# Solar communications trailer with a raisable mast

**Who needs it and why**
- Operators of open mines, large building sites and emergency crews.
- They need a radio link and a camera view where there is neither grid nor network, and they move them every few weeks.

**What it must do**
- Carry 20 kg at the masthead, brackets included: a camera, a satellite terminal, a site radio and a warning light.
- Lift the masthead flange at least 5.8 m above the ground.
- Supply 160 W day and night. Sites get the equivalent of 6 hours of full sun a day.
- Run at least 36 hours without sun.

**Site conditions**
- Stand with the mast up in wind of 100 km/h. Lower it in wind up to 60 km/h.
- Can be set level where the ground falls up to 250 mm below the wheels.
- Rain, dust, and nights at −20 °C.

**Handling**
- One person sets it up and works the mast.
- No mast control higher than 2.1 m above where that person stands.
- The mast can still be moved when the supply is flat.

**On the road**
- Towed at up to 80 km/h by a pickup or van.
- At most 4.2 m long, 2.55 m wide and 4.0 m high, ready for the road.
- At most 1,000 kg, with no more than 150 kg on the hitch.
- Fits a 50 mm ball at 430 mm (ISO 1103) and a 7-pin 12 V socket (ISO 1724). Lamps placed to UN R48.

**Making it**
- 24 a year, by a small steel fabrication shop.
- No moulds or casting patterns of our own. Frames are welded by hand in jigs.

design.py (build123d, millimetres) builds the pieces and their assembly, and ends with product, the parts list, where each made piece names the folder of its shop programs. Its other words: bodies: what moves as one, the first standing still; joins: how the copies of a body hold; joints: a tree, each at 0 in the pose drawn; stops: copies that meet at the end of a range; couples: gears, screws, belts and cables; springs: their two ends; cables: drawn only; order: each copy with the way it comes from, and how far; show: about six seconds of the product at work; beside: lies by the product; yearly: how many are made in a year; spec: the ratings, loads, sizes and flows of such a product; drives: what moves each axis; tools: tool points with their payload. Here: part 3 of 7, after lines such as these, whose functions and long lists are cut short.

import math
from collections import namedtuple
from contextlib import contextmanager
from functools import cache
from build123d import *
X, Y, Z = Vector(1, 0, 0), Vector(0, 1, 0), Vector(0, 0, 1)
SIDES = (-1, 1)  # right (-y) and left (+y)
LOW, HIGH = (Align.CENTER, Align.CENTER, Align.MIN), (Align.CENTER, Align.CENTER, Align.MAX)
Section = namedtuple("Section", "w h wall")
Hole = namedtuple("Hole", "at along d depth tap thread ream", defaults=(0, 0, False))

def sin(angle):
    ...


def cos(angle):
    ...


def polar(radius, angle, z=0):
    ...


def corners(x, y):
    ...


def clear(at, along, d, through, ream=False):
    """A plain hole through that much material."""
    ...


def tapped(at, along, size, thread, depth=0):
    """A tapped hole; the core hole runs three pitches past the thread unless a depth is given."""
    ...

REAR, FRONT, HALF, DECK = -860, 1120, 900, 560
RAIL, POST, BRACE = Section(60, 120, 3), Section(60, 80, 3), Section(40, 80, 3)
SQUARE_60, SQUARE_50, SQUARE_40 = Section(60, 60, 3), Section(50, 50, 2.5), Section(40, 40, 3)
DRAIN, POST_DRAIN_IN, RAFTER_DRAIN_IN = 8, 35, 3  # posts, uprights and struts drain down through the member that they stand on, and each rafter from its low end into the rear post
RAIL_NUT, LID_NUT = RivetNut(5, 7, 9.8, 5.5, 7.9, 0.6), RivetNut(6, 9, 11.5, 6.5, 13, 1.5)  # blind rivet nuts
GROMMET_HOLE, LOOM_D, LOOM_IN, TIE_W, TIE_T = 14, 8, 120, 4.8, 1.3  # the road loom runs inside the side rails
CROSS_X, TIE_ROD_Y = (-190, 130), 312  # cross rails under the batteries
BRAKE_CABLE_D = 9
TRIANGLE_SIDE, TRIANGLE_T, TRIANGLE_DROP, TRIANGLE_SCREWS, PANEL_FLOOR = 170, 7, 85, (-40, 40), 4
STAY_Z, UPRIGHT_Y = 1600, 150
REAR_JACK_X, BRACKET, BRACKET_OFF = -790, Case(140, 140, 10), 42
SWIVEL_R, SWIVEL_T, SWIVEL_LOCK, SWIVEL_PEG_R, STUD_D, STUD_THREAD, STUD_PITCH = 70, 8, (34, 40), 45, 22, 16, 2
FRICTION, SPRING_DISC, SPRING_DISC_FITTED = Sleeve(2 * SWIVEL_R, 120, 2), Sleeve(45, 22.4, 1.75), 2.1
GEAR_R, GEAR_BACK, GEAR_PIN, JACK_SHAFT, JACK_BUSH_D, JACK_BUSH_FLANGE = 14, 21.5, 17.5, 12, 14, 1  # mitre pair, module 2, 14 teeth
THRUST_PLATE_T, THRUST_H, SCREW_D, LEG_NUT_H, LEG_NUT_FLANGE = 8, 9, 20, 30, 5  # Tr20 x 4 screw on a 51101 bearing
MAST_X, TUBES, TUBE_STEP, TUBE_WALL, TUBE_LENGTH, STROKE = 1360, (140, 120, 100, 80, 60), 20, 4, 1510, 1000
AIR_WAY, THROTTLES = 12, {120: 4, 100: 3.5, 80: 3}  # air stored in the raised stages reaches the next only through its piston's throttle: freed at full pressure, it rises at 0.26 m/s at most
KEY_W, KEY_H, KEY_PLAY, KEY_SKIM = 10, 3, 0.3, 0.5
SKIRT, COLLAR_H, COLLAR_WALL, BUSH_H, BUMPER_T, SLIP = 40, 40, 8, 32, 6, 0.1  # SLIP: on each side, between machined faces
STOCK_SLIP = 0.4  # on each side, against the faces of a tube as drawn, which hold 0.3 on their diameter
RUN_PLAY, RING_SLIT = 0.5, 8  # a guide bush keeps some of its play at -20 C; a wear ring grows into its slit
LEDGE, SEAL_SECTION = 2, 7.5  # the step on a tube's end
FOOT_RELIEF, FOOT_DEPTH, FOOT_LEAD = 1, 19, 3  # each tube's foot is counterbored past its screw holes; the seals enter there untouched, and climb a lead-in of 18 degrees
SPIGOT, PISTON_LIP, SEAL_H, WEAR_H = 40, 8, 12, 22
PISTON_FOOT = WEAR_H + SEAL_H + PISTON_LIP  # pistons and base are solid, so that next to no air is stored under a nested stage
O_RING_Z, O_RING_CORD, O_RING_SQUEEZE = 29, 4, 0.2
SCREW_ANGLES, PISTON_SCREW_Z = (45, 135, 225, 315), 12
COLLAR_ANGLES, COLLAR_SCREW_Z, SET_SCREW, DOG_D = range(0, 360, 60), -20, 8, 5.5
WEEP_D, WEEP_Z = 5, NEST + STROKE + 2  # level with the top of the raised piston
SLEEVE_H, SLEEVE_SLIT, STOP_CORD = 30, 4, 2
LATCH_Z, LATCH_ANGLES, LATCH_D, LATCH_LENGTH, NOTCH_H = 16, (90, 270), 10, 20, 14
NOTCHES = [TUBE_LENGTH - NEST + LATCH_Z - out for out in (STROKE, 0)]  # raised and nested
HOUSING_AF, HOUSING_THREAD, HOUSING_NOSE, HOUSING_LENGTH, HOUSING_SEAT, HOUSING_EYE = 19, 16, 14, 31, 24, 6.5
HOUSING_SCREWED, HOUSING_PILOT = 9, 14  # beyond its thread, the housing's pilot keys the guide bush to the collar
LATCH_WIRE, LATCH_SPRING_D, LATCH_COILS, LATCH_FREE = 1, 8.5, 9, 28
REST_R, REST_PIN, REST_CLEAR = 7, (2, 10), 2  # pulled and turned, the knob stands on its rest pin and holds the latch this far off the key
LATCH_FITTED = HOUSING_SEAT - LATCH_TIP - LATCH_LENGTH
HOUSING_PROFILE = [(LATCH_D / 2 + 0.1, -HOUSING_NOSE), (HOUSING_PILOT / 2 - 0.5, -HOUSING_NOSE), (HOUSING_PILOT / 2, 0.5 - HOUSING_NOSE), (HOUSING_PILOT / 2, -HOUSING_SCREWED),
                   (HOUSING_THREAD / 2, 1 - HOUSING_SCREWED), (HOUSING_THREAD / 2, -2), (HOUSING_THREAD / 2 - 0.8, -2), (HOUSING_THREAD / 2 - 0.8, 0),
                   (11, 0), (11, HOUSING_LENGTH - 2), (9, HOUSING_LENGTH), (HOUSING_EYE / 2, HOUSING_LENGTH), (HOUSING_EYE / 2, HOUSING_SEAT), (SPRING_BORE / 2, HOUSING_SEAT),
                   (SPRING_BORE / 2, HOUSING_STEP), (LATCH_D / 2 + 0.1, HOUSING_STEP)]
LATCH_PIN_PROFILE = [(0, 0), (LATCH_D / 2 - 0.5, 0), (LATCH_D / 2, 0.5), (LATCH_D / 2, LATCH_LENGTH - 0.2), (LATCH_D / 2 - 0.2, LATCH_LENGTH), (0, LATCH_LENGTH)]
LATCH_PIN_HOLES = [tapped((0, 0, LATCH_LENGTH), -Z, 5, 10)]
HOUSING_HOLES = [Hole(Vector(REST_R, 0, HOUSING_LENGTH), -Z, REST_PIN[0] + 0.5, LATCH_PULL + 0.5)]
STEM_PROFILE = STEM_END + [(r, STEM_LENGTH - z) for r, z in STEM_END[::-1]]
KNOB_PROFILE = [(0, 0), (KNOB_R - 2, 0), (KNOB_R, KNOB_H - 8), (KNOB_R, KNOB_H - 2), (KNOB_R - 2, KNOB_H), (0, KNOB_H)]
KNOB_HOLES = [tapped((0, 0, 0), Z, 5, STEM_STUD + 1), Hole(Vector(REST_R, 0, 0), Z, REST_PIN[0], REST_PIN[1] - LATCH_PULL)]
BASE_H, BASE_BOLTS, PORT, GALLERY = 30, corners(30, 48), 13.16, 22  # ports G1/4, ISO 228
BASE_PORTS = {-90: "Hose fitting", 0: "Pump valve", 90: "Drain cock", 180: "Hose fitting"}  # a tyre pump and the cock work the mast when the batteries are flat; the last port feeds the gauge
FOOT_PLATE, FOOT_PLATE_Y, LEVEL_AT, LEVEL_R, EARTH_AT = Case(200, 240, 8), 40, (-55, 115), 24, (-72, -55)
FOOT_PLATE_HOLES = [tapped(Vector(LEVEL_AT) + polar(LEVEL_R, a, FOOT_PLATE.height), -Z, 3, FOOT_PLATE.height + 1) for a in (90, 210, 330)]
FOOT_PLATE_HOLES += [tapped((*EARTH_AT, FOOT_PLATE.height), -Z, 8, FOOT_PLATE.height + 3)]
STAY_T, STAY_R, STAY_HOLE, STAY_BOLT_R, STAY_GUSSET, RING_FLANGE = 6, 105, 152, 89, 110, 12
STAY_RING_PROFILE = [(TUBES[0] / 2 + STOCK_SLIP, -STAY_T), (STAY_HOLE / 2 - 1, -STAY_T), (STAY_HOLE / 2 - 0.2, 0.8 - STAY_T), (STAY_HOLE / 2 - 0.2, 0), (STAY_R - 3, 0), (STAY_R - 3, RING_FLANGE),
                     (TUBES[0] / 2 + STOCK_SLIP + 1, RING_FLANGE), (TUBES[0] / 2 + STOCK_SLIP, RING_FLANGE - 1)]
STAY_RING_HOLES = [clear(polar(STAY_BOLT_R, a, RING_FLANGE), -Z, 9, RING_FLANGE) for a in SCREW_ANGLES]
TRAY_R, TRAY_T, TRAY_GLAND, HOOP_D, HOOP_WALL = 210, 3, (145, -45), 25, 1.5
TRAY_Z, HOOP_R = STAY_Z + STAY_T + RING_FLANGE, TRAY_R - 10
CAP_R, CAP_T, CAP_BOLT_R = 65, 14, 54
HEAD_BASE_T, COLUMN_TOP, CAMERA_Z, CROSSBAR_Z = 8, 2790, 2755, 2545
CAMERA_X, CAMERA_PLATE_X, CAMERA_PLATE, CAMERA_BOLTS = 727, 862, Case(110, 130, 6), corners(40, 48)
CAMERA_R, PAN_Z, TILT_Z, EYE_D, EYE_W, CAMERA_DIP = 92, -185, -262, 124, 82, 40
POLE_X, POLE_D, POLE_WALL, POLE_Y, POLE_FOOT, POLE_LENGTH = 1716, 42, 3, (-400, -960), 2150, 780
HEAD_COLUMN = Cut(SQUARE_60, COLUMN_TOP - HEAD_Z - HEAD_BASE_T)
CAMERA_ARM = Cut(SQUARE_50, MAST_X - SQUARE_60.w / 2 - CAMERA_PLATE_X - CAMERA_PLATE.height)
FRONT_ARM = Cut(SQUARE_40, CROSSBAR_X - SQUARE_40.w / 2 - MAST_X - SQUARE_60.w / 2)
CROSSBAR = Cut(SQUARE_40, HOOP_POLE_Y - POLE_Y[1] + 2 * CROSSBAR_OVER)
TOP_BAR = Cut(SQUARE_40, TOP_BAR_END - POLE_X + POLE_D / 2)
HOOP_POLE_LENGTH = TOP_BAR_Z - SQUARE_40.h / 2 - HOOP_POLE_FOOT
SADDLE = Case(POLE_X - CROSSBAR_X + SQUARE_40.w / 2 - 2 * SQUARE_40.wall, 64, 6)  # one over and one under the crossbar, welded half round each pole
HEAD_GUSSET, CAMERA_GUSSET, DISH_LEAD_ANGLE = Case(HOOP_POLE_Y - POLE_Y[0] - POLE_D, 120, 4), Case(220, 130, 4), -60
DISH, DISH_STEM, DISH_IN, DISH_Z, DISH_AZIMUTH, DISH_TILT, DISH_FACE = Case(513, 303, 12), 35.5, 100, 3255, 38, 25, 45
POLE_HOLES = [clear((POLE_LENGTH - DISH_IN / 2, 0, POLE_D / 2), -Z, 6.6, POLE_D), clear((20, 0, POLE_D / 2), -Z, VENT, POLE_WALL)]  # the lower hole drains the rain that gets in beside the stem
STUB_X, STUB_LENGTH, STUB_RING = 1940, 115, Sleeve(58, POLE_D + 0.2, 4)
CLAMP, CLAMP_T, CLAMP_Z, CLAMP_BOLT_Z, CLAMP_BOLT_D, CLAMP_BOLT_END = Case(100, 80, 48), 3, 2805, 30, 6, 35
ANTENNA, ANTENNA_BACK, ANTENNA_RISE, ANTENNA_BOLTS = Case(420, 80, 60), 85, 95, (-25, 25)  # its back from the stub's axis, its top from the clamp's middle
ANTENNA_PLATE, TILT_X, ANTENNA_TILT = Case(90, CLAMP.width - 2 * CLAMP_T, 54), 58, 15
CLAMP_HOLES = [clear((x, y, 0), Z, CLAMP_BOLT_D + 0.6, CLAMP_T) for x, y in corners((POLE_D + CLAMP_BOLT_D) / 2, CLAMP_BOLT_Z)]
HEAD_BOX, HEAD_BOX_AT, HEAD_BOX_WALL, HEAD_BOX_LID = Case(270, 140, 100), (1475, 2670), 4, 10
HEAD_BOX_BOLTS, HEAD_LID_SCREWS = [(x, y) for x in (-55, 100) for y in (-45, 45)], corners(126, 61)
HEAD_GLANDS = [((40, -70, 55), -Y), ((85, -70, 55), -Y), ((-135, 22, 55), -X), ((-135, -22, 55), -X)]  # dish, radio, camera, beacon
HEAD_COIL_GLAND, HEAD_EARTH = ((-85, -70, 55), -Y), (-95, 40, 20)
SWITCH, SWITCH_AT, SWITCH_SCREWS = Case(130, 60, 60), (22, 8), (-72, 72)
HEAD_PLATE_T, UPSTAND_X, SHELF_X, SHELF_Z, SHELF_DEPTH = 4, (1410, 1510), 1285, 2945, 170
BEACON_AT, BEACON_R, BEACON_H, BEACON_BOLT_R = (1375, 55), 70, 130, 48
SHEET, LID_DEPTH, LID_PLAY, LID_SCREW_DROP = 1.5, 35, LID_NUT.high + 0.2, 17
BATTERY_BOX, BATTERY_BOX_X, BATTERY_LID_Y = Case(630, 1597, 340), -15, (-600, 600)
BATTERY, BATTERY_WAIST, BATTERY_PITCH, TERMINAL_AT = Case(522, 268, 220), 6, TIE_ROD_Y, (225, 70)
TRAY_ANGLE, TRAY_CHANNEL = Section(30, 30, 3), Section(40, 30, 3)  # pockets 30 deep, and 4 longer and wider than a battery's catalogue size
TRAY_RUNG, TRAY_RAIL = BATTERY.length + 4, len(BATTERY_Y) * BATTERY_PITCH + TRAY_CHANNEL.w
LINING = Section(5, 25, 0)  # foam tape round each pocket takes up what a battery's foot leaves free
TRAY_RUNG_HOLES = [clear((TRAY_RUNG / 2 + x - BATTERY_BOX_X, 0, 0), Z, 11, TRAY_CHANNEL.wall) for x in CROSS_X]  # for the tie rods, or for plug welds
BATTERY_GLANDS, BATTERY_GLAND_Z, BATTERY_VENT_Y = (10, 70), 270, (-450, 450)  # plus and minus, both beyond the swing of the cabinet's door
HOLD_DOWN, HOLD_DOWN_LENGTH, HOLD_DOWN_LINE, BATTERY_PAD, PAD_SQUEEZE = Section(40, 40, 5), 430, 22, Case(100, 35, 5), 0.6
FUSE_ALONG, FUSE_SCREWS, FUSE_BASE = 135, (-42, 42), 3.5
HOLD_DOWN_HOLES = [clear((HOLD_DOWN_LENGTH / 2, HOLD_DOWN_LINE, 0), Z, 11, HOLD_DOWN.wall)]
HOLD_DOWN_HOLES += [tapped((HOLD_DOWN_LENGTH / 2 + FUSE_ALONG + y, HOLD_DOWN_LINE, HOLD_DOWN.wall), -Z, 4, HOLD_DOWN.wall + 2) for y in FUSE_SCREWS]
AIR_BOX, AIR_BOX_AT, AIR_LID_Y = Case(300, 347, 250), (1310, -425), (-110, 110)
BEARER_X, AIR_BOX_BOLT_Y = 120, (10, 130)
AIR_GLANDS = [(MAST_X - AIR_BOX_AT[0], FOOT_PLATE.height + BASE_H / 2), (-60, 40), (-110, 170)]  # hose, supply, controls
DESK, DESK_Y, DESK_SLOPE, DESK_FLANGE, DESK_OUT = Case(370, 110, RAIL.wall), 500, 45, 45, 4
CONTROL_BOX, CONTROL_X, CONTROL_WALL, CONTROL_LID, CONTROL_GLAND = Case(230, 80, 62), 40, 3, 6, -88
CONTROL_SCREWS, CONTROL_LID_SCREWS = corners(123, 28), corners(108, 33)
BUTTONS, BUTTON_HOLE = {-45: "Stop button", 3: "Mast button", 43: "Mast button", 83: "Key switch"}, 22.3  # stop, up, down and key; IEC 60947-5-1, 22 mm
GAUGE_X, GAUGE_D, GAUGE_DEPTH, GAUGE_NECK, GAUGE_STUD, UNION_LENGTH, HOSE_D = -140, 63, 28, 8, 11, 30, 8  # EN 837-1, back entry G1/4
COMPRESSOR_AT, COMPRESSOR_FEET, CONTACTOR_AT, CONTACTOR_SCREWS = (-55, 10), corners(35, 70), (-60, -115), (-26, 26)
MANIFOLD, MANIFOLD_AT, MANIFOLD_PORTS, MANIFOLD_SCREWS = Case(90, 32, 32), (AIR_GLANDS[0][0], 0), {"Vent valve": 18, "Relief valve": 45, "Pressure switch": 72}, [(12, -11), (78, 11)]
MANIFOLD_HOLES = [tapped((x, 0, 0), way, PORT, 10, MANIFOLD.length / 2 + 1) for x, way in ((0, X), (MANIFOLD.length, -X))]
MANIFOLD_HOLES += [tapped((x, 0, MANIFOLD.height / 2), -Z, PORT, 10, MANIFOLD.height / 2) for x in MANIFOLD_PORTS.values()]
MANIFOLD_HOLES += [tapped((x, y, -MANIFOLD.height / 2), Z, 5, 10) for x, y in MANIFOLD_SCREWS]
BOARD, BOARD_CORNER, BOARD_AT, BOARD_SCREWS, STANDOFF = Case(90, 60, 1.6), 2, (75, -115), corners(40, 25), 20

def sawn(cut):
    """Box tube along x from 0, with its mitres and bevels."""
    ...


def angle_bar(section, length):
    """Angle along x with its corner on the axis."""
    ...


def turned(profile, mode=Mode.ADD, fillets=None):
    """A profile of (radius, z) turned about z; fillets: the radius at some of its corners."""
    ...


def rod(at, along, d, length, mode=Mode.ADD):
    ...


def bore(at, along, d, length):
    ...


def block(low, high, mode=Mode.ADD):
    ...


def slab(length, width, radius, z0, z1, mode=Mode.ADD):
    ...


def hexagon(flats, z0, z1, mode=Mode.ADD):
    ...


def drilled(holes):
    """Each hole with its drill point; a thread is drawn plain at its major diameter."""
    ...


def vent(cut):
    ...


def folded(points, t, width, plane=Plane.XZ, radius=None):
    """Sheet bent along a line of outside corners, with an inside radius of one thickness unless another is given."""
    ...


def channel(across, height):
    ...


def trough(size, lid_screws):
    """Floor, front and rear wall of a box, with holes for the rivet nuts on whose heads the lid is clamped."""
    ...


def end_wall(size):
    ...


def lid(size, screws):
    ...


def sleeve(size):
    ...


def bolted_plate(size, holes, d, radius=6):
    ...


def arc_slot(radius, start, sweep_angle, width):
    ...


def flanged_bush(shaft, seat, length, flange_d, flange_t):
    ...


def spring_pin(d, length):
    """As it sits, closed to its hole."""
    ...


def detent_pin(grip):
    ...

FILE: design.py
@cache
def mitre_gear():
    """The apex is at the origin."""
    # Drawn to its pitch cone, without teeth
    with BuildPart() as gear:
        turned([(JACK_SHAFT / 2 + 0.02, -GEAR_BACK), (10, -GEAR_BACK), (10, -15.5), (GEAR_R - 2, -15.5), (GEAR_R - 0.2, -GEAR_R), (8.5, -8.7), (JACK_SHAFT / 2 + 0.02, -8.7)])
        bore((-GEAR_R, 0, -GEAR_PIN), X, 4, 2 * GEAR_R)
    return gear.part


def make_screw_gear():
    return mitre_gear()


def make_crank_gear():
    return mitre_gear()


def make_gear_pin():
    return spring_pin(4, 20)


def make_screw_bush():
    return flanged_bush(JACK_SHAFT, JACK_BUSH_D, THRUST_PLATE_T, 20, JACK_BUSH_FLANGE)


def make_crank_bush():
    return flanged_bush(JACK_SHAFT, JACK_BUSH_D, 3, 20, JACK_BUSH_FLANGE)


def make_swivel_lock_pin():
    return detent_pin(SWIVEL_T + FRICTION.length + BRACKET.height)


# ================================================================ mast; each family of pieces is sized by its tube's diameter
def bore_radius(d):
    return d / 2 - TUBE_WALL


def pilot_radius(d):
    """Where a spigot fits the counterbore in its tube's foot."""
    return bore_radius(d) + FOOT_RELIEF - SLIP


def groove_radius(d):
    return bore_radius(d) - O_RING_CORD * (1 - O_RING_SQUEEZE)


def seal_radius(d):
    return bore_radius(d + TUBE_STEP) - SEAL_SECTION


def spigot_line(d):
    """The spigot that stands in a tube's foot, with its O-ring groove, from its pilot up."""
    r, root = bore_radius(d) - STOCK_SLIP, groove_radius(d)
    low, high = (O_RING_Z + s * (O_RING_CORD + 1) / 2 for s in SIDES)
    return [(pilot_radius(d), FOOT_DEPTH - 1), (r, FOOT_DEPTH + 2), (r, low), (root, low), (root, high), (r, high), (r, SPIGOT - 2), (r - 1, SPIGOT)]


def spigot_holes(d):
    return [tapped(polar(pilot_radius(d), a, PISTON_SCREW_Z), -polar(1, a), 6, 14.5, 16.5) for a in SCREW_ANGLES]


def piston_profile(d):
    lip, seat, foot = bore_radius(d + TUBE_STEP) - 1, seal_radius(d), -PISTON_FOOT
    return [(0, foot), (lip - 1, foot), (lip, foot + 1), (lip, foot + PISTON_LIP), (seat, foot + PISTON_LIP), (seat, -WEAR_H), (pilot_radius(d), -WEAR_H), *spigot_line(d), (0, SPIGOT)]


def piston_holes(d):
    """The top stage's piston is closed; air passes through the others, by a way that ends in a short throttle."""
    way = [Hole(Vector(0, 0, SPIGOT), -Z, AIR_WAY, SPIGOT + PISTON_FOOT - PISTON_LIP), clear((0, 0, -PISTON_FOOT), Z, THROTTLES[d], PISTON_LIP)] if d in THROTTLES else []
    return spigot_holes(d) + way


def base_profile():
    r = TUBES[0] / 2
    return [(0, -BASE_H), (r - 1, -BASE_H), (r, 1 - BASE_H), (r, 0), (pilot_radius(TUBES[0]), 0), *spigot_line(TUBES[0]), (0, SPIGOT)]


def base_holes():
    ports = [tapped(polar(TUBES[0] / 2, a, -BASE_H / 2), -polar(1, a), PORT, 11, (TUBES[0] - GALLERY) / 2 + 3) for a in BASE_PORTS]
    return [Hole(Vector(0, 0, SPIGOT), -Z, GALLERY, SPIGOT + BASE_H / 2 + 2), *ports, *[tapped((x, y, -BASE_H), Z, 8, 19) for x, y in BASE_BOLTS], *spigot_holes(TUBES[0])]


def wear_ring_profile(d):
    inner, outer = pilot_radius(d), bore_radius(d + TUBE_STEP) - STOCK_SLIP
    return [(inner + SLIP, -WEAR_H), (outer - 1, -WEAR_H), (outer, 1 - WEAR_H), (outer, -1), (outer - 1, 0), (inner + SLIP, 0)]


def sleeve_profile(d):
    inner, outer = d / 2 + SLIP, bore_radius(d + TUBE_STEP) - 1
    return [(inner + 0.5, 0), (outer - 0.5, 0), (outer, 0.5), (outer, SLEEVE_H), (inner, SLEEVE_H), (inner, 0.5)]


def guide_profile(d):
    inner, outer = d / 2 + RUN_PLAY, (d + TUBE_STEP) / 2 - LEDGE - SLIP
    return [(inner + 1, 0), (outer, 0), (outer, BUSH_H - 1), (outer - 1, BUSH_H), (inner, BUSH_H), (inner, 1)]


def guide_holes(d):
    return [clear(polar((d + TUBE_STEP) / 2, a, LATCH_Z), -polar(1, a), HOUSING_PILOT + 0.25, TUBE_STEP / 2) for a in LATCH_ANGLES]


def keyway_size(d):
    return KEY_W + 2 * KEY_PLAY, d + 2 * (KEY_H + RUN_PLAY)


def skirt_line(d):
    r = d / 2
    return [(r + STOCK_SLIP, 0.8 - SKIRT), (r + STOCK_SLIP + 0.8, -SKIRT), (r + COLLAR_WALL - 1, -SKIRT), (r + COLLAR_WALL, 1 - SKIRT)]


def skirt_holes(d):
    return [tapped(polar(d / 2 + COLLAR_WALL, a, COLLAR_SCREW_Z), -polar(1, a), SET_SCREW, COLLAR_WALL + 3) for a in COLLAR_ANGLES]


def collar_profile(d):
    r, lip = d / 2, (d - TUBE_STEP) / 2 + KEY_H + 1
    return [*skirt_line(d), (r + COLLAR_WALL, COLLAR_H - 6), (r + COLLAR_WALL - 6, COLLAR_H), (lip, COLLAR_H), (lip, BUSH_H), (r - LEDGE, BUSH_H), (r - LEDGE, 0), (r + STOCK_SLIP, 0)]


def collar_holes(d):
    return skirt_holes(d) + [tapped(polar(d / 2 + COLLAR_WALL, a, LATCH_Z), -polar(1, a), HOUSING_THREAD, COLLAR_WALL + LEDGE + 3) for a in LATCH_ANGLES]


def cap_profile():
    r = TUBES[-1] / 2
    return [*skirt_line(TUBES[-1]), (r + COLLAR_WALL, 0), (CAP_R - 0.5, 0), (CAP_R, 0.5), (CAP_R, CAP_T - 1), (CAP_R - 1, CAP_T), (0, CAP_T), (0, 0), (r + STOCK_SLIP, 0)]


def cap_holes():
    return skirt_holes(TUBES[-1]) + [tapped(polar(CAP_BOLT_R, a, CAP_T), -Z, 8, CAP_T + 3) for a in SCREW_ANGLES]


def tube_holes(d):
    """The top tube holds no air, and drains at its foot."""
    holes = [clear(polar(d / 2, a, PISTON_SCREW_Z), -polar(1, a), 6.2, TUBE_WALL + 1) for a in SCREW_ANGLES]
    return holes + [clear((d / 2, 0, SPIGOT + WEEP_D / 2 if d == TUBES[-1] else WEEP_Z), -X, WEEP_D, TUBE_WALL)]


def dog_holes(d):
    return [clear(polar(d / 2, a, TUBE_LENGTH + COLLAR_SCREW_Z), -polar(1, a), DOG_D + 0.1, TUBE_WALL) for a in COLLAR_ANGLES]


def foot_line(d):
    """The counterbore and its lead-in."""
    r = bore_radius(d)
    return [(r + FOOT_RELIEF, 0), (r + FOOT_RELIEF, FOOT_DEPTH), (r, FOOT_DEPTH + FOOT_LEAD)]


def key_cuts():
    """Where the keys are cut away: both latch notches, and the seat of the collar."""
    return [*((z - NOTCH_H / 2, z + NOTCH_H / 2) for z in NOTCHES), (TUBE_LENGTH - SKIRT - 2, TUBE_LENGTH)]


def mast_tube(d):
    keyed = d != TUBES[0]
    with BuildPart() as tube:
        with BuildSketch():
            Circle(d / 2)
            if keyed:
                Rectangle(KEY_W, d + 2 * KEY_H)
            Circle(d / 2 - TUBE_WALL, mode=Mode.SUBTRACT)
        extrude(amount=TUBE_LENGTH)
        turned([(0, 0), *foot_line(d), (0, FOOT_DEPTH + FOOT_LEAD)], Mode.SUBTRACT)
        for low, high in key_cuts() * keyed:
            for s in SIDES:
                block((-2 * KEY_W, s * (d / 2 - KEY_SKIM), low), (2 * KEY_W, s * d, high), Mode.SUBTRACT)
        drilled(tube_holes(d) + dog_holes(d))
    return tube.part


def piston(d):
    with BuildPart() as part:
        turned(piston_profile(d))
        drilled(piston_holes(d))
    return part.part


def wear_ring(d):
    with BuildPart() as ring:
        turned(wear_ring_profile(d))
        block((0, -RING_SLIT / 2, -WEAR_H), (d, RING_SLIT / 2, 0), Mode.SUBTRACT)
    return ring.part


def lip_seal(d):
    inner, outer, heel = seal_radius(d), bore_radius(d + TUBE_STEP), -WEAR_H
    with BuildPart() as seal:
        turned([(inner + 0.3, heel), (outer - 0.3, heel), (outer + 0.5, heel - SEAL_H + 2), (outer - 1.5, heel - SEAL_H + 1), (outer - 3, heel - 5), (inner + 3, heel - 5),
                (inner + 1.5, heel - SEAL_H + 1), (inner - 0.5, heel - SEAL_H + 2)])
    return seal.part


def o_ring(inside, cord):
    with BuildPart() as ring:
        Torus((inside + cord) / 2, cord / 2)
    return ring.part


def foot_ring_size(d):
    return math.floor(2 * groove_radius(d)), O_RING_CORD


def stop_ring_size(d):
    return d + 2 * KEY_H + 1, STOP_CORD


def stop_sleeve(d):
    """Slit, so that it closes on any tube within tolerance while its glue sets."""
    with BuildPart() as sleeve:
        turned(sleeve_profile(d))
        Box(*keyway_size(d), SLEEVE_H, align=LOW, mode=Mode.SUBTRACT)
        block((0, -SLEEVE_SLIT / 2, 0), (d, SLEEVE_SLIT / 2, SLEEVE_H), Mode.SUBTRACT)
    return sleeve.part


def guide_bush(d):
    with BuildPart() as bush:
        turned(guide_profile(d))
        Box(*keyway_size(d), BUSH_H, align=LOW, mode=Mode.SUBTRACT)
        drilled(guide_holes(d))
    return bush.part


def collar(d):
    with BuildPart() as part:
        turned(collar_profile(d))
        drilled(collar_holes(d))
    return part.part


def bumper(d):
    """It also wipes its tube and both keys, and keeps rain and grit out of the collar."""
    with BuildPart() as ring:
        with BuildSketch():
            Circle((d + TUBE_STEP) / 2 + COLLAR_WALL - 6)
            Circle(d / 2, mode=Mode.SUBTRACT)
            Rectangle(KEY_W, d + 2 * KEY_H, mode=Mode.SUBTRACT)
        extrude(amount=BUMPER_T)
    return ring.part


def make_mast_tube_140():
    return mast_tube(TUBES[0])


def make_foot_ring_140():
    return o_ring(*foot_ring_size(TUBES[0]))


def make_collar_140():
    return collar(TUBES[0])


def make_mast_tube_120():
    return mast_tube(TUBES[1])


def make_foot_ring_120():
    return o_ring(*foot_ring_size(TUBES[1]))


def make_collar_120():
    return collar(TUBES[1])


def make_piston_120():
    return piston(TUBES[1])


def make_wear_ring_120():
    return wear_ring(TUBES[1])


def make_lip_seal_120():
    return lip_seal(TUBES[1])


def make_stop_sleeve_120():
    return stop_sleeve(TUBES[1])


def make_guide_bush_120():
    return guide_bush(TUBES[1])


def make_bumper_120():
    return bumper(TUBES[1])


def make_stop_ring_120():
    return o_ring(*stop_ring_size(TUBES[1]))


def make_mast_tube_100():
    return mast_tube(TUBES[2])


def make_foot_ring_100():
    return o_ring(*foot_ring_size(TUBES[2]))


def make_collar_100():
    return collar(TUBES[2])


def make_piston_100():
    return piston(TUBES[2])


def make_wear_ring_100():
    return wear_ring(TUBES[2])


def make_lip_seal_100():
    return lip_seal(TUBES[2])


def make_stop_sleeve_100():
    return stop_sleeve(TUBES[2])


def make_guide_bush_100():
    return guide_bush(TUBES[2])


def make_bumper_100():
    return bumper(TUBES[2])


def make_stop_ring_100():
    return o_ring(*stop_ring_size(TUBES[2]))


def make_mast_tube_80():
    return mast_tube(TUBES[3])


def make_foot_ring_80():
    return o_ring(*foot_ring_size(TUBES[3]))


def make_collar_80():
    return collar(TUBES[3])


def make_piston_80():
    return piston(TUBES[3])


def make_wear_ring_80():
    return wear_ring(TUBES[3])


def make_lip_seal_80():
    return lip_seal(TUBES[3])


def make_stop_sleeve_80():
    return stop_sleeve(TUBES[3])


def make_guide_bush_80():
    return guide_bush(TUBES[3])


def make_bumper_80():
    return bumper(TUBES[3])


def make_stop_ring_80():
    return o_ring(*stop_ring_size(TUBES[3]))


def make_mast_tube_60():
    return mast_tube(TUBES[4])


def make_foot_ring_60():
    return o_ring(*foot_ring_size(TUBES[4]))


def make_piston_60():
    return piston(TUBES[4])


def make_wear_ring_60():
    return wear_ring(TUBES[4])


def make_lip_seal_60():
    return lip_seal(TUBES[4])


def make_stop_sleeve_60():
    return stop_sleeve(TUBES[4])


def make_guide_bush_60():
    return guide_bush(TUBES[4])


def make_bumper_60():
    return bumper(TUBES[4])


def make_stop_ring_60():
    return o_ring(*stop_ring_size(TUBES[4]))


def make_mast_base():
    with BuildPart() as base:
        turned(base_profile())
        drilled(base_holes())
    return base.part


@cache
def make_collar_screw():
    r, shoulder, tip = SET_SCREW / 2, -COLLAR_WALL, -COLLAR_WALL - TUBE_WALL
    with BuildPart() as screw:
        turned([(0, tip), (DOG_D / 2 - 0.3, tip), (DOG_D / 2, tip + 0.3), (DOG_D / 2, shoulder), (r - 0.6, shoulder), (r, shoulder + 0.6), (r, -0.6), (r - 0.6, 0), (0, 0)])
        hexagon(SET_SCREW / 2, -4, 0, Mode.SUBTRACT)
    return screw.part


def make_mast_cap():
    with BuildPart() as cap:
        turned(cap_profile())
        drilled(cap_holes())
    return cap.part

@cache
def make_latch_housing():
    with BuildPart() as housing:
        turned(HOUSING_PROFILE)
        hexagon(HOUSING_AF, -HOUSING_NOSE, HOUSING_LENGTH, Mode.INTERSECT)
        drilled(HOUSING_HOLES)
    return housing.part


@cache
def make_latch_pin():
    with BuildPart() as pin:
        turned(LATCH_PIN_PROFILE)
        drilled(LATCH_PIN_HOLES)
    return pin.part


@cache
def make_latch_spring():
    with BuildPart() as spring:
        Cylinder(LATCH_SPRING_D / 2, LATCH_FITTED, align=LOW)
        Cylinder(LATCH_SPRING_D / 2 - LATCH_WIRE, LATCH_FITTED, align=LOW, mode=Mode.SUBTRACT)
    return spring.part


@cache
def make_latch_stem():
    with BuildPart() as stem:
        turned(STEM_PROFILE)
    return stem.part


@cache
def make_latch_knob():
    with BuildPart() as knob:
        turned(KNOB_PROFILE)
        drilled(KNOB_HOLES)
    return knob.part


def make_rest_pin():
    return spring_pin(*REST_PIN)


def make_foot_plate():
    with BuildPart() as plate:
        with BuildSketch():
            with Locations((0, FOOT_PLATE_Y)):
                RectangleRounded(FOOT_PLATE.length, FOOT_PLATE.width, 12)
            with Locations(*BASE_BOLTS):
                Circle(4.5, mode=Mode.SUBTRACT)
        extrude(amount=FOOT_PLATE.height)
        drilled(FOOT_PLATE_HOLES)
    return plate.part


def make_stay_plate():
    root, half = FRONT - SQUARE_60.w + 8 - MAST_X, UPRIGHT_Y + SQUARE_60.w / 2
    with BuildPart() as plate:
        with BuildSketch():
            Polygon((root, -half), (FRONT + STAY_GUSSET - MAST_X, -half), (0, -STAY_R), (0, STAY_R), (FRONT + STAY_GUSSET - MAST_X, half), (root, half), align=None)
            Circle(STAY_R)
            Circle(STAY_HOLE / 2, mode=Mode.SUBTRACT)
            with Locations(*[polar(STAY_BOLT_R, a) for a in SCREW_ANGLES]):
                Circle(4.5, mode=Mode.SUBTRACT)
        extrude(amount=STAY_T)
    return plate.part


@cache
def make_stay_gusset():
    with BuildPart() as gusset:
        with BuildSketch():
            Polygon((0, 0), (0, -STAY_GUSSET), (10, -STAY_GUSSET), (STAY_GUSSET, -10), (STAY_GUSSET, 0), align=None)
        extrude(amount=STAY_T)
    return gusset.part


def make_stay_ring():
    with BuildPart() as ring:
        turned(STAY_RING_PROFILE)
        drilled(STAY_RING_HOLES)
    return ring.part


def make_coil_tray():
    with BuildPart() as tray:
        with BuildSketch():
            Circle(TRAY_R)
            Circle(TUBES[0] / 2 + 3, mode=Mode.SUBTRACT)
            with Locations(*[polar(STAY_BOLT_R, a) for a in SCREW_ANGLES]):
                Circle(4.5, mode=Mode.SUBTRACT)
            with Locations(polar(*TRAY_GLAND)):
                Circle(32.3 / 2, mode=Mode.SUBTRACT)
            for a in SCREW_ANGLES:  # drains
                add(arc_slot(TRAY_GLAND[0], a + 28, 34, 56), mode=Mode.SUBTRACT)
        extrude(amount=TRAY_T)
    return tray.part


def make_coil_hoop():
    with BuildPart() as hoop:
        with BuildSketch(Plane.XZ):
            with Locations((HOOP_R, 0)):
                Circle(HOOP_D / 2)
                Circle(HOOP_D / 2 - HOOP_WALL, mode=Mode.SUBTRACT)
        revolve(axis=Axis.Z)
    return hoop.part


def make_bubble_level():
    with BuildPart() as level:
        turned([(0, 0), (30, 0), (30, 3), (19, 3), (19, 10), (16, 12), (0, 12)])
        with PolarLocations(LEVEL_R, 3, 90):
            Cylinder(1.7, 6, mode=Mode.SUBTRACT)
    return level.part


@cache
def make_earth_lug():
    with BuildPart() as lug:
        Cylinder(8, 2, align=LOW)
        block((0, -4, 0), (16, 4, 2))
        rod((14, 0, 4.5), X, 9, 14)
        bore((0, 0, 0), Z, 8.4, 2)
    return lug.part


def ported(flats, line):
    """A fitting with a G1/4 stud below z = 0, a hexagon, and that outline above."""
    turned([(0, -7), (PORT / 2 - 0.6, -7), (PORT / 2, -6.4), (PORT / 2, 0), *line, (0, line[-1][1])])
    hexagon(flats, 0, 5.5)


@cache
def make_hose_fitting():
    with BuildPart() as fitting:
        ported(16, [(6.9, 0), (6.9, 18.5), (5.5, 18.5), (5.5, 21)])
        bore((0, 0, -7), Z, 6, 28)
        bore((0, 0, 3), Z, 8, 18)
    return fitting.part


def make_check_valve():
    # Its poppet is not drawn
    return make_hose_fitting()


def make_drain_cock():
    with BuildPart() as cock:
        ported(16, [(6, 0), (6, 16), (3, 16), (3, 24)])
        block((-14, -1.5, 20), (14, 1.5, 30))
    return cock.part


def make_pump_valve():
    with BuildPart() as valve:
        ported(16, [(4, 0), (4, 14), (5, 14), (5, 26)])
    return valve.part


def make_relief_valve():
    with BuildPart() as valve:
        ported(16, [(7.5, 0), (7.5, 34), (3, 36), (3, 44)])
    return valve.part


def make_vent_valve():
    with BuildPart() as valve:
        ported(19, [(9, 0), (9, 20), (14, 20), (14, 52), (5, 52), (5, 58)])
    return valve.part


def make_pressure_switch():
    with BuildPart() as switch:
        ported(22, [(10.5, 0), (10.5, 40), (6, 48), (6, 58)])
    return switch.part


def make_pressure_gauge():
    # Stem, case, dial and pointer are drawn as one, without the window
    r, top = GAUGE_D / 2, GAUGE_NECK + GAUGE_DEPTH
    dial = top - 5
    with BuildPart() as gauge:
        turned([(0, -GAUGE_STUD), (PORT / 2 - 0.6, -GAUGE_STUD), (PORT / 2, 0.6 - GAUGE_STUD), (PORT / 2, GAUGE_NECK), (r - 3, GAUGE_NECK), (r - 1, GAUGE_NECK + 2), (r - 1, top - 6), (r, top - 6),
                (r, top - 1), (r - 1, top), (r - 2.5, top), (r - 2.5, dial), (0, dial)])
        Box(14, 14, GAUGE_NECK, align=LOW)  # spanner flats
        with Locations((0, 0, dial)):
            with PolarLocations(r - 7, 26, -45, 270, endpoint=True):  # a tick each 0.1 bar
                Box(4, 0.6, 0.5, align=HIGH, mode=Mode.SUBTRACT)
            Cylinder(3, 1.5, align=LOW)
            Box(r - 10, 1.5, 1.5, rotation=(0, 0, 225), align=(Align.MIN, Align.CENTER, Align.MIN))
    return gauge.part


def make_gauge_union():
    with BuildPart() as union:
        hexagon(17, 0, 14)
        rod((0, 0, 0), Z, 14, UNION_LENGTH)
        bore((0, 0, 0), Z, PORT, GAUGE_STUD)
        bore((0, 0, 0), Z, 6, UNION_LENGTH)
        bore((0, 0, UNION_LENGTH), -Z, HOSE_D, 15)
    return union.part


# ================================================================ head
def make_head_base():
    with BuildPart() as plate:
        with BuildSketch():
            Circle(CAP_R + 2)
            Circle(5, mode=Mode.SUBTRACT)
            with Locations(*[polar(CAP_BOLT_R, a) for a in SCREW_ANGLES]):
                Circle(4.5, mode=Mode.SUBTRACT)
        extrude(amount=HEAD_BASE_T)
    return plate.part


def make_head_column():
    with BuildPart() as column:
        sawn(HEAD_COLUMN)
    return column.part


def make_camera_arm():
    with BuildPart() as arm:
        sawn(CAMERA_ARM)
        drilled(vent(CAMERA_ARM))
    return arm.part


def make_camera_plate():
    with BuildPart() as plate:
        bolted_plate(CAMERA_PLATE, CAMERA_BOLTS, 6.6)
    return plate.part


def make_front_arm():
    with BuildPart() as arm:
        sawn(FRONT_ARM)
        drilled(vent(FRONT_ARM))
    return arm.part


def make_crossbar():
    with BuildPart() as bar:
        sawn(CROSSBAR)
    return bar.part


@cache
def make_antenna_pole():
    with BuildPart() as pole:
        rod((0, 0, 0), X, POLE_D, POLE_LENGTH)
        bore((0, 0, 0), X, POLE_D - 2 * POLE_WALL, POLE_LENGTH)
        drilled(POLE_HOLES)
    return pole.part


def make_radio_pole():
    with BuildPart() as pole:
        rod((0, 0, 0), X, POLE_D, HOOP_POLE_LENGTH)
        bore((0, 0, 0), X, POLE_D - 2 * POLE_WALL, HOOP_POLE_LENGTH)
    return pole.part


def make_top_bar():
    with BuildPart() as bar:
        sawn(TOP_BAR)
    return bar.part


def make_antenna_stub():
    with BuildPart() as stub:
        rod((0, 0, 0), X, POLE_D, STUB_LENGTH)
        bore((0, 0, 0), X, POLE_D - 2 * POLE_WALL, STUB_LENGTH)
    return stub.part


def make_stub_ring():
    """A loosened clamp rests on it."""
    return sleeve(STUB_RING)


def make_antenna_clamp():
    """Its back lies on the stub; y is up."""
    with BuildPart() as clamp:
        folded(channel(CLAMP.width, CLAMP.height), CLAMP_T, CLAMP.length)
        fillet(clamp.edges().filter_by(Axis.X).group_by(Axis.Z)[-1], 6)
        drilled(CLAMP_HOLES)
        for s in SIDES:
            bore((-CLAMP.width / 2, s * CLAMP_BOLT_Z, TILT_X - POLE_D / 2), X, 6.6, CLAMP.width)
    return clamp.part


@cache
def make_clamp_bolt():
    r = (POLE_D + CLAMP_BOLT_D) / 2
    with BuildPart() as bolt:
        with BuildLine():
            Line((CLAMP_BOLT_END, r), (0, r))
            CenterArc((0, 0), r, 90, 180)
            Line((0, -r), (CLAMP_BOLT_END, -r))
        with BuildSketch(Plane((CLAMP_BOLT_END, r, 0), z_dir=X)):
            Circle(CLAMP_BOLT_D / 2)
        sweep()
    return bolt.part


def make_antenna_plate():
    """Its back lies on the antenna; y is up."""
    pivot = Plane((0, -CLAMP_BOLT_Z, ANTENNA_BACK - TILT_X), x_dir=Y, z_dir=X)
    with BuildPart() as plate:
        folded(channel(ANTENNA_PLATE.width, ANTENNA_PLATE.height), CLAMP_T, ANTENNA_PLATE.length)
        fillet(plate.edges().filter_by(Axis.X).group_by(Axis.Z)[-1], 6)
        for y in ANTENNA_BOLTS:
            bore((0, y, 0), Z, 6.6, CLAMP_T)
        with BuildSketch(pivot):
            Circle(6.6 / 2)
            add(arc_slot(2 * CLAMP_BOLT_Z, 0, ANTENNA_TILT, 6.6))
        extrude(amount=ANTENNA_PLATE.width / 2, both=True, mode=Mode.SUBTRACT)
    return plate.part


def web(size, tip):
    with BuildSketch() as outline:
        Polygon((0, 0), (size.length, 0), (size.length, tip), (tip, size.width), (0, size.width), align=None)
        fillet(outline.vertices(), 4)
    extrude(outline.sketch, amount=size.height)


def make_head_gusset():
    with BuildPart() as gusset:
        web(HEAD_GUSSET, 25)
    return gusset.part


def make_camera_gusset():
    with BuildPart() as gusset:
        web(CAMERA_GUSSET, 12)
    return gusset.part


@cache
def make_pole_saddle():
    with BuildPart() as saddle:
        with BuildSketch() as outline:
            Rectangle(SADDLE.length, SADDLE.width, align=(Align.MAX, Align.CENTER))
            fillet(outline.vertices().group_by(Axis.X)[0], 6)
            Circle(POLE_D / 2 + 0.1, mode=Mode.SUBTRACT)
        extrude(amount=SADDLE.height)
    return saddle.part


def make_head_plate():
    """Carries the masthead box; its upstand is bent over into the beacon's shelf. x is up from the box's middle, y is forward."""
    t, top, edge = HEAD_PLATE_T, SHELF_Z - HEAD_BOX_AT[1], SQUARE_60.w / 2 + HEAD_PLATE_T
    back, front = (x - HEAD_BOX_AT[0] for x in UPSTAND_X)
    beacon = Vector(top, BEACON_AT[0] - HEAD_BOX_AT[0], BEACON_AT[1] + edge)
    with BuildPart() as plate:
        folded([(0, 0), (top, 0), (top, SHELF_DEPTH)], t, front - back, Plane.XZ.offset(-(back + front) / 2))
        slab(HEAD_BOX.width, HEAD_BOX.length, 6, 0, t)
        block((top - t, SHELF_X - HEAD_BOX_AT[0], 3 * t), (top, back, SHELF_DEPTH))
        for y, x in HEAD_BOX_BOLTS:
            bore((x, y, 0), Z, 6.6, t)
        for a in (0, 120, 240):
            bore(beacon + (Y * cos(a) - Z * sin(a)) * BEACON_BOLT_R, -X, 5.5, t)
        bore(beacon, -X, GROMMET_HOLE, t)
    return plate.part


def make_head_box():
    length, width, height = HEAD_BOX
    with BuildPart() as box:
        slab(length, width, 9, 0, height)
        slab(length - 2 * HEAD_BOX_WALL, width - 2 * HEAD_BOX_WALL, 5, 12, height, Mode.SUBTRACT)
        for x, y in HEAD_LID_SCREWS:
            rod((x, y, 0), Z, 15, height)
            bore((x, y, height), -Z, 5, 14)
        for x, y in HEAD_BOX_BOLTS:
            bore((x, y, 0), Z, 6, 11)
        for x in SWITCH_SCREWS:
            bore((SWITCH_AT[0] + x, SWITCH_AT[1], 12), -Z, 4, 10)
        rod(HEAD_EARTH, -Z, 18, HEAD_EARTH[2])
        bore(HEAD_EARTH, -Z, 8, 16)
        for at, out in HEAD_GLANDS:
            bore(at, -out, 20, HEAD_BOX_WALL)
        bore(HEAD_COIL_GLAND[0], -HEAD_COIL_GLAND[1], 32, HEAD_BOX_WALL)
    return box.part


def make_head_box_lid():
    with BuildPart() as cover:
        slab(HEAD_BOX.length, HEAD_BOX.width, 9, 0, HEAD_BOX_LID)
        fillet(cover.faces().sort_by(Axis.Z)[-1].edges(), 3)
        slab(HEAD_BOX.length - 36, HEAD_BOX.width - 12, 5, 0, HEAD_BOX_LID - 3, Mode.SUBTRACT)
        for x, y in HEAD_LID_SCREWS:
            bore((x, y, 0), Z, 5.5, HEAD_BOX_LID)
    return cover.part


def make_network_switch():
    with BuildPart() as switch:
        slab(SWITCH.length, SWITCH.width, 3, 0, SWITCH.height)
        slab(SWITCH.length + 28, 16, 3, 0, 2)
        for x in SWITCH_SCREWS:
            bore((x, 0, 0), Z, 4.5, 2)
    return switch.part


@cache
def grommet(cable, t):
    r = GROMMET_HOLE / 2
    with BuildPart() as ring:
        turned([(cable / 2, -t - 3), (r - 0.5, -t - 3), (r + 0.7, -t - 1), (r + 0.7, -t), (r, -t), (r, 0), (r + 2, 0), (r + 1, 2), (cable / 2, 2)])
    return ring.part


def make_grommet():
    return grommet(7, HEAD_PLATE_T)


def make_rail_grommet():
    return grommet(LOOM_D, RAIL.wall)


@cache
def cable_tie(section, d, leads=1, under=0):
    """Round a box tube along x, with the leads side by side on its top, and as many of that size under it."""
    w, h, half = section.w / 2, section.h / 2, leads * d / 2
    with BuildPart() as tie:
        with BuildSketch(Plane.YZ) as bundle:
            Polygon((-w, -h), *[(s * half, -h - under) for s in SIDES if under], (w, -h), (w, h), (half, h + d), (-half, h + d), (-w, h), align=None)
            fillet(bundle.vertices(), 2 * section.wall)
        extrude(offset(bundle.sketch, TIE_T, mode=Mode.PRIVATE), amount=TIE_W / 2, both=True)
        block((-4, -4, h + d), (4, 4, h + d + 5.6))
        extrude(bundle.sketch, amount=TIE_W, both=True, mode=Mode.SUBTRACT)
    return tie.part


def make_drawbar_tie():
    return cable_tie(RAIL, 9, 2, BRAKE_CABLE_D)


def make_brake_tie():
    return cable_tie(RAIL, BRAKE_CABLE_D, 2)


def make_rail_tie():
    return cable_tie(RAIL, 6)


def make_brace_tie():
    return cable_tie(BRACE, LOOM_D)


def make_upright_tie():
    return cable_tie(SQUARE_60, 7, 2)


def make_control_tie():
    return cable_tie(SQUARE_60, HOSE_D, 2)


def make_post_tie():
    return cable_tie(POST, LOOM_D, 2)


def make_marker_tie():
    """Its lead runs up the post's outer face."""
    return cable_tie(Section(POST.h, POST.w, POST.wall), 6)


@cache
def make_pole_tie():
    """Round a pole along z, with one lead on its +x side."""
    apart = (POLE_D + 7) / 2
    lean = math.degrees(math.acos((POLE_D - 7) / 2 / apart))
    with BuildPart() as tie:
        with BuildSketch():
            for more, mode in ((TIE_T, Mode.ADD), (0, Mode.SUBTRACT)):
                big, small = POLE_D / 2 + more, 3.5 + more
                Circle(big, mode=mode)
                Polygon(polar(big, -lean), X * apart + polar(small, -lean), X * apart + polar(small, lean), polar(big, lean), align=None, mode=mode)
                with Locations((apart, 0)):
                    Circle(small, mode=mode)
        extrude(amount=TIE_W / 2, both=True)
        block((apart + 3.7, -4, -4), (apart + 9.3, 4, 4))
    return tie.part


@cache
def make_pole_plug():
    r = POLE_D / 2
    with BuildPart() as plug:
        ribs = [(r - POLE_WALL + out, z + up) for z in (-15, -11, -7, -3) for out, up in ((-1.2, 0), (0.02, 0), (0.02, 1), (-1.2, 1))]
        turned([(r - POLE_WALL - 2.8, -17), (r - POLE_WALL - 1.2, -17), *ribs, (r - POLE_WALL - 1.2, 0), (r, 0), (r, 3), (r - 2, 5), (0, 5), (0, 0), (r - POLE_WALL - 2.8, 0)])
    return plug.part


def make_beacon_base():
    with BuildPart() as base:
        Cylinder(BEACON_R, 20, align=LOW)
        with PolarLocations(BEACON_BOLT_R, 3):
            Cylinder(2.5, 12, align=LOW, mode=Mode.SUBTRACT)
        bore((0, 0, 0), Z, 2 * GROMMET_HOLE, 8)
    return base.part


def make_beacon_lens():
    with BuildPart() as lens:
        Cone(BEACON_R - 2, BEACON_R - 6, BEACON_H - 20, align=LOW)
        fillet(lens.faces().sort_by(Axis.Z)[-1].edges(), 18)
        Cylinder(BEACON_R - 12, BEACON_H - 32, align=LOW, mode=Mode.SUBTRACT)
    return lens.part


def make_camera_housing():
    wall = CAMERA_PLATE_X - CAMERA_X
    with BuildPart() as housing:
        with BuildSketch(Plane.XZ):  # neck and sun shield
            with BuildLine():
                Polyline((0, PAN_Z), (0, 14), (26, 14), (34, 4), (34, -45))
                Spline((34, -45), (62, -72), (84, -122), (CAMERA_R, PAN_Z), tangents=((1, -0.6), (0, -1)))
                Line((CAMERA_R, PAN_Z), (0, PAN_Z))
            make_face()
        revolve(axis=Axis.Z)
        for x, w, high, low in ((0, 48, 10, -30), (wall - 9, 62, 30, -45)):  # the wall arm flares toward its flange
            with BuildSketch(Plane.YZ.offset(x)):
                with Locations((0, (high + low) / 2)):
                    RectangleRounded(w, high - low, 14)
        loft()
        with BuildSketch(Plane.YZ.offset(wall - 10)):
            RectangleRounded(CAMERA_PLATE.length, CAMERA_PLATE.width, 10)
            with Locations(*CAMERA_BOLTS):
                Circle(3, mode=Mode.SUBTRACT)
        extrude(amount=10)
        bore((0, 0, PAN_Z), Z, 50.2, 40)
    return housing.part


def make_camera_yoke():
    with BuildPart() as yoke:
        with BuildSketch(Plane.XZ):
            with BuildLine():
                Polyline((0, TILT_Z - 45), (0, PAN_Z + 39.8), (25, PAN_Z + 39.8), (25, PAN_Z - 1), (CAMERA_R - 3, PAN_Z - 1))
                TangentArc((CAMERA_R - 3, PAN_Z - 1), (52, TILT_Z - 45), tangent=(0, -1))
                Line((52, TILT_Z - 45), (0, TILT_Z - 45))
            make_face()
        revolve(axis=Axis.Z)
        block((-EYE_W / 2 - 0.5, -CAMERA_R, TILT_Z - EYE_D), (EYE_W / 2 + 0.5, CAMERA_R, TILT_Z + 25), Mode.SUBTRACT)
        bore((-EYE_W / 2 - 0.5, 0, TILT_Z), X, EYE_D + 4, EYE_W + 1)
        bore((-EYE_W / 2 - 12, 0, TILT_Z), X, 20.2, EYE_W + 24)
    return yoke.part


def make_camera_eye():
    with BuildPart() as eye:
        rod((-EYE_W / 2, 0, 0), X, EYE_D, EYE_W)
        fillet(eye.edges().filter_by(GeomType.CIRCLE), 14)
        rod((-EYE_W / 2 - 11.8, 0, 0), X, 20, EYE_W + 23.6)
        bore((0, 0, EYE_D / 2 - 12), Z, 50, 14)
    return eye.part


def make_camera_lens():
    with BuildPart() as lens:
        rod((0, 0, EYE_D / 2 - 12), Z, 50, 6)
    return lens.part


def make_dish_stem():
    top = DISH_Z - 30 - POLE_FOOT - POLE_LENGTH
    with BuildPart() as stem:
        rod((0, 0, -DISH_IN), Z, DISH_STEM, top + DISH_IN)
        bore((0, 0, top), -Z, 24.2, 50)
        bore((-DISH_STEM, 0, -DISH_IN / 2), X, 6.6, 2 * DISH_STEM)
    return stem.part


def make_dish_knuckle():
    with BuildPart() as knuckle:
        rod((0, -25, 0), Y, 50, 50)
        rod((0, 0, -29.8), Z, DISH_STEM, 20)
        rod((0, 0, -79.8), Z, 24, 50)
        rod((0, -38, 0), Y, 14, 76)
    return knuckle.part


def make_dish_panel():
    with BuildPart() as panel:
        slab(DISH.length, DISH.width, 10, DISH_FACE - DISH.height, DISH_FACE)
        with BuildSketch(Plane.XY.offset(DISH_FACE - DISH.height)):
            RectangleRounded(DISH.length - 10, DISH.width - 10, 10)
        with BuildSketch(Plane.XY.offset(-14)):
            RectangleRounded(110, 96, 10)
        loft()
        block((-75, -25.3, -20), (75, 25.3, 28), Mode.SUBTRACT)
        bore((0, -38.2, 0), Y, 14.2, 76.4)
    return panel.part


def make_sector_antenna():
    with BuildPart() as antenna:
        block((-ANTENNA.length, -ANTENNA.width / 2, 0), (0, ANTENNA.width / 2, ANTENNA.height))
        fillet(antenna.edges().filter_by(Axis.X).group_by(Axis.Z)[-1], 28)
        for x in ANTENNA_BOLTS:
            bore((x - ANTENNA_RISE, 0, 0), Z, 6, 15)
        bore((-ANTENNA.length, 0, ANTENNA.height / 2), X, 20, 10)
    return antenna.part


# ================================================================ boxes and electrics
def make_battery_box():
    with BuildPart() as box:
        trough(BATTERY_BOX, BATTERY_LID_Y)
        for x in CROSS_X:
            for s in SIDES:
                bore((x - BATTERY_BOX_X, s * TIE_ROD_Y, 0), Z, 11, SHEET)
        for at in corners(BATTERY_BOX.length / 2 - 30, BATTERY_BOX.width / 2 - 30):
            bore(at, Z, DRAIN, SHEET)
        for y in BATTERY_GLANDS:
            bore((BATTERY_BOX.length / 2, y, BATTERY_GLAND_Z), -X, 20.2, SHEET)
        with BuildSketch(Plane.YZ.offset(BATTERY_BOX.length / 2)):  # gas vents
            with Locations(*[(y, BATTERY_GLAND_Z) for y in BATTERY_VENT_Y]), GridLocations(0, 14, 1, 3):
                SlotOverall(120, 6)
        extrude(amount=-SHEET, mode=Mode.SUBTRACT)
    return box.part


@cache
def make_battery_box_end():
    with BuildPart() as wall:
        end_wall(BATTERY_BOX)
    return wall.part


def make_battery_box_lid():
    with BuildPart() as cover:
        lid(BATTERY_BOX, BATTERY_LID_Y)
    return cover.part


@cache
def make_hold_down():
    with BuildPart() as bar:
        angle_bar(HOLD_DOWN, HOLD_DOWN_LENGTH)
        drilled(HOLD_DOWN_HOLES)
    return bar.part


@cache
def make_tray_rail():
    with BuildPart() as rail:
        angle_bar(TRAY_ANGLE, TRAY_RAIL)
    return rail.part


@cache
def make_tray_rung():
    w, h, wall = TRAY_CHANNEL
    with BuildPart() as rung:
        block((0, -w / 2, 0), (TRAY_RUNG, w / 2, h))
        block((0, wall - w / 2, wall), (TRAY_RUNG, w / 2 - wall, h), Mode.SUBTRACT)
        drilled(TRAY_RUNG_HOLES)
    return rung.part


@cache
def make_pocket_lining():
    length, width = TRAY_RUNG, BATTERY_PITCH - TRAY_CHANNEL.w
    with BuildPart() as tape:
        with BuildSketch():
            Rectangle(length, width)
            Rectangle(length - 2 * LINING.w, width - 2 * LINING.w, mode=Mode.SUBTRACT)
        extrude(amount=LINING.h)
    return tape.part


@cache
def make_battery_pad():
    with BuildPart() as pad:
        slab(BATTERY_PAD.length, BATTERY_PAD.width, 3, 0, BATTERY_PAD.height)
    return pad.part


@cache
def make_battery():
    with BuildPart() as battery:
        slab(BATTERY.length - BATTERY_WAIST, BATTERY.width - BATTERY_WAIST, 8, 0, BATTERY.height - 25)
        slab(BATTERY.length, BATTERY.width, 10, BATTERY.height - 25, BATTERY.height)
        with Locations(*[(TERMINAL_AT[0], s * TERMINAL_AT[1], BATTERY.height) for s in SIDES]):
            Cylinder(12, 18, align=LOW)
    return battery.part


def make_fuse_holder():
    with BuildPart() as holder:
        slab(100, 28, 4, 0, FUSE_BASE)
        slab(66, 28, 4, FUSE_BASE, 31)
        for x in FUSE_SCREWS:
            bore((x, 0, 0), Z, 4.5, FUSE_BASE)
    return holder.part


def air_box_floor_screws():
    """Compressor, contactor and manifold are screwed from below."""
    return ([(COMPRESSOR_AT[0] + x, COMPRESSOR_AT[1] + y) for x, y in COMPRESSOR_FEET] + [(CONTACTOR_AT[0] + x, CONTACTOR_AT[1]) for x in CONTACTOR_SCREWS]
            + [(MANIFOLD_AT[0] - across, MANIFOLD_AT[1] + along) for along, across in MANIFOLD_SCREWS])


def make_air_box():
    with BuildPart() as box:
        trough(AIR_BOX, AIR_LID_Y)
        for s in SIDES:
            for y in AIR_BOX_BOLT_Y:
                bore((s * BEARER_X, y, 0), Z, 9, SHEET)
            bore((40 - BEARER_X, s * (AIR_BOX.width / 2 - 15), 0), Z, DRAIN, SHEET)
        for at in air_box_floor_screws():
            bore(at, Z, 5.5, SHEET)
        for x, y in BOARD_SCREWS:
            bore((BOARD_AT[0] + x, BOARD_AT[1] + y), Z, 4.2, SHEET)
        with BuildSketch(Plane.YZ.offset(-AIR_BOX.length / 2)):  # the compressor's intake faces away from road spray
            with Locations((0, 80)), GridLocations(0, 14, 1, 4):
                SlotOverall(160, 6)
        extrude(amount=SHEET, mode=Mode.SUBTRACT)
    return box.part


def make_air_box_end():
    with BuildPart() as wall:
        end_wall(AIR_BOX)
    return wall.part


def make_air_box_gland_end():
    with BuildPart() as wall:
        end_wall(AIR_BOX)
        for at in AIR_GLANDS:
            bore(at, Z, 20.2, SHEET)
    return wall.part


def make_air_box_lid():
    with BuildPart() as cover:
        lid(AIR_BOX, AIR_LID_Y)
    return cover.part


def make_compressor():
    with BuildPart() as pump:
        with Locations(*COMPRESSOR_FEET):  # rubber mounts
            Cylinder(10, 14, align=LOW)
        slab(96, 166, 10, 14, 18)
        rod((0, -25, 60), Y, 90, 125)  # motor
        block((-45, -100, 17), (45, -25, 105))  # crankcase
        for k in range(5):  # finned cylinder and head
            rod((0, -65, 105 + 8 * k), Z, 70, 4)
        rod((0, -65, 105), Z, 56, 45)
        rod((0, -65, 125), X, 14, 45)  # outlet
        for x, y in COMPRESSOR_FEET:
            bore((x, y, 0), Z, 5, 12)
    return pump.part


def make_contactor():
    with BuildPart() as contactor:
        slab(66, 36, 4, 0, 12)
        slab(38, 36, 3, 12, 50)
        for x in CONTACTOR_SCREWS:
            bore((x, 0, 0), Z, 5, 12)
    return contactor.part


def make_manifold():
    with BuildPart() as bar:
        Box(*MANIFOLD, align=(Align.MIN, Align.CENTER, Align.CENTER))
        drilled(MANIFOLD_HOLES)
    return bar.part


def make_control_board():
    with BuildPart() as board:
        bolted_plate(BOARD, BOARD_SCREWS, 3.2, BOARD_CORNER)
    return board.part


def make_control_desk():
    """Its face is z = 0; the flange lies on the tie beam."""
    length, width, t = DESK
    with BuildPart() as desk:
        folded([(-width / 2 - DESK_FLANGE * cos(DESK_SLOPE), DESK_FLANGE * sin(DESK_SLOPE)), (-width / 2, 0), (width / 2, 0)], t, length, Plane.YZ)
        fillet(desk.edges().filter_by(Axis.Z).group_by(Axis.Y)[-1], 20)
        for x, y in CONTROL_SCREWS:
            bore((CONTROL_X + x, y, 0), Z, RAIL_NUT.hole, t)
        bore((CONTROL_X + CONTROL_GLAND, 0, 0), Z, 32, t)
        bore((GAUGE_X, 0, 0), Z, 13.5, t)
    return desk.part


def make_control_box():
    length, width, height = CONTROL_BOX
    with BuildPart() as box:
        slab(length + 32, width, 6, 0, PANEL_FLOOR)
        slab(length, width, 6, 0, height)
        slab(length - 2 * CONTROL_WALL, width - 2 * CONTROL_WALL, 3, PANEL_FLOOR, height, Mode.SUBTRACT)
        for x, y in CONTROL_LID_SCREWS:
            rod((x, y, 0), Z, 12, height)
            bore((x, y, height), -Z, 5, 14)
        for at in CONTROL_SCREWS:
            bore(at, Z, 5.5, PANEL_FLOOR)
        bore((CONTROL_GLAND, 0, 0), Z, 20.2, PANEL_FLOOR)
    return box.part


def make_control_box_lid():
    with BuildPart() as cover:
        slab(CONTROL_BOX.length, CONTROL_BOX.width, 6, 0, CONTROL_LID)
        fillet(cover.faces().sort_by(Axis.Z)[-1].edges(), 1.5)
        slab(CONTROL_BOX.length - 28, CONTROL_BOX.width - 12, 3, 0, CONTROL_LID - CONTROL_WALL, Mode.SUBTRACT)
        for at in CONTROL_LID_SCREWS:
            bore(at, Z, 5.5, CONTROL_LID)
        for x in BUTTONS:
            bore((x, 0, 0), Z, BUTTON_HOLE, CONTROL_LID)
    return cover.part


@cache
def make_mast_button():
    with BuildPart() as button:
        turned([(0, -14), (11, -14), (11, 0), (14.7, 0), (14.7, 9), (13, 11), (11.2, 11), (11.2, 9), (0, 9)])
    return button.part


def make_key_switch():
    with BuildPart() as switch:
        turned([(0, -14), (11, -14), (11, 0), (14.7, 0), (14.7, 9), (13, 11), (9.5, 11), (9.5, 18), (0, 18)])
        block((-4, -1, 10), (4, 1, 18), Mode.SUBTRACT)
    return switch.part


def make_stop_button():
    with BuildPart() as button:
        turned([(0, -14), (11, -14), (11, 0), (14.7, 0), (14.7, 11), (9, 11), (9, 20), (20, 22), (20, 33), (12, 38), (0, 39)])
    return button.part


@cache
def make_button_contact():
    with BuildPart() as contact:
        Cylinder(14.5, 16, align=LOW)
        slab(28, 30, 2, 16, 48)
        bore((0, 0, 0), Z, 22, 14)
    return contact.part


def make_stop_contact():
    return make_button_contact()


@cache
def gland(thread, cable, saddle=False):
    # Drawn open, without the rubber insert that closes on its one cable
    flats = thread + 5
    with BuildPart() as body:
        turned([(0, -9), (thread / 2 - 0.7, -9), (thread / 2, -8.3), (thread / 2, 0), (flats / 2 - 1, 0), (flats / 2 - 1, 20), (cable / 2 + 2, 27), (0, 27)])
        hexagon(flats, 0, 6)
        hexagon(flats, 8, 17)
        if saddle:
            slab(flats + 10, 16, 4, 19, 27)
        bore((0, 0, -9), Z, cable, 36)
    return body.part


@cache
def gland_nut(thread):
    with BuildPart() as nut:
        hexagon(thread + 6, 0, 5)
        bore((0, 0, 0), Z, thread, 5)
    return nut.part
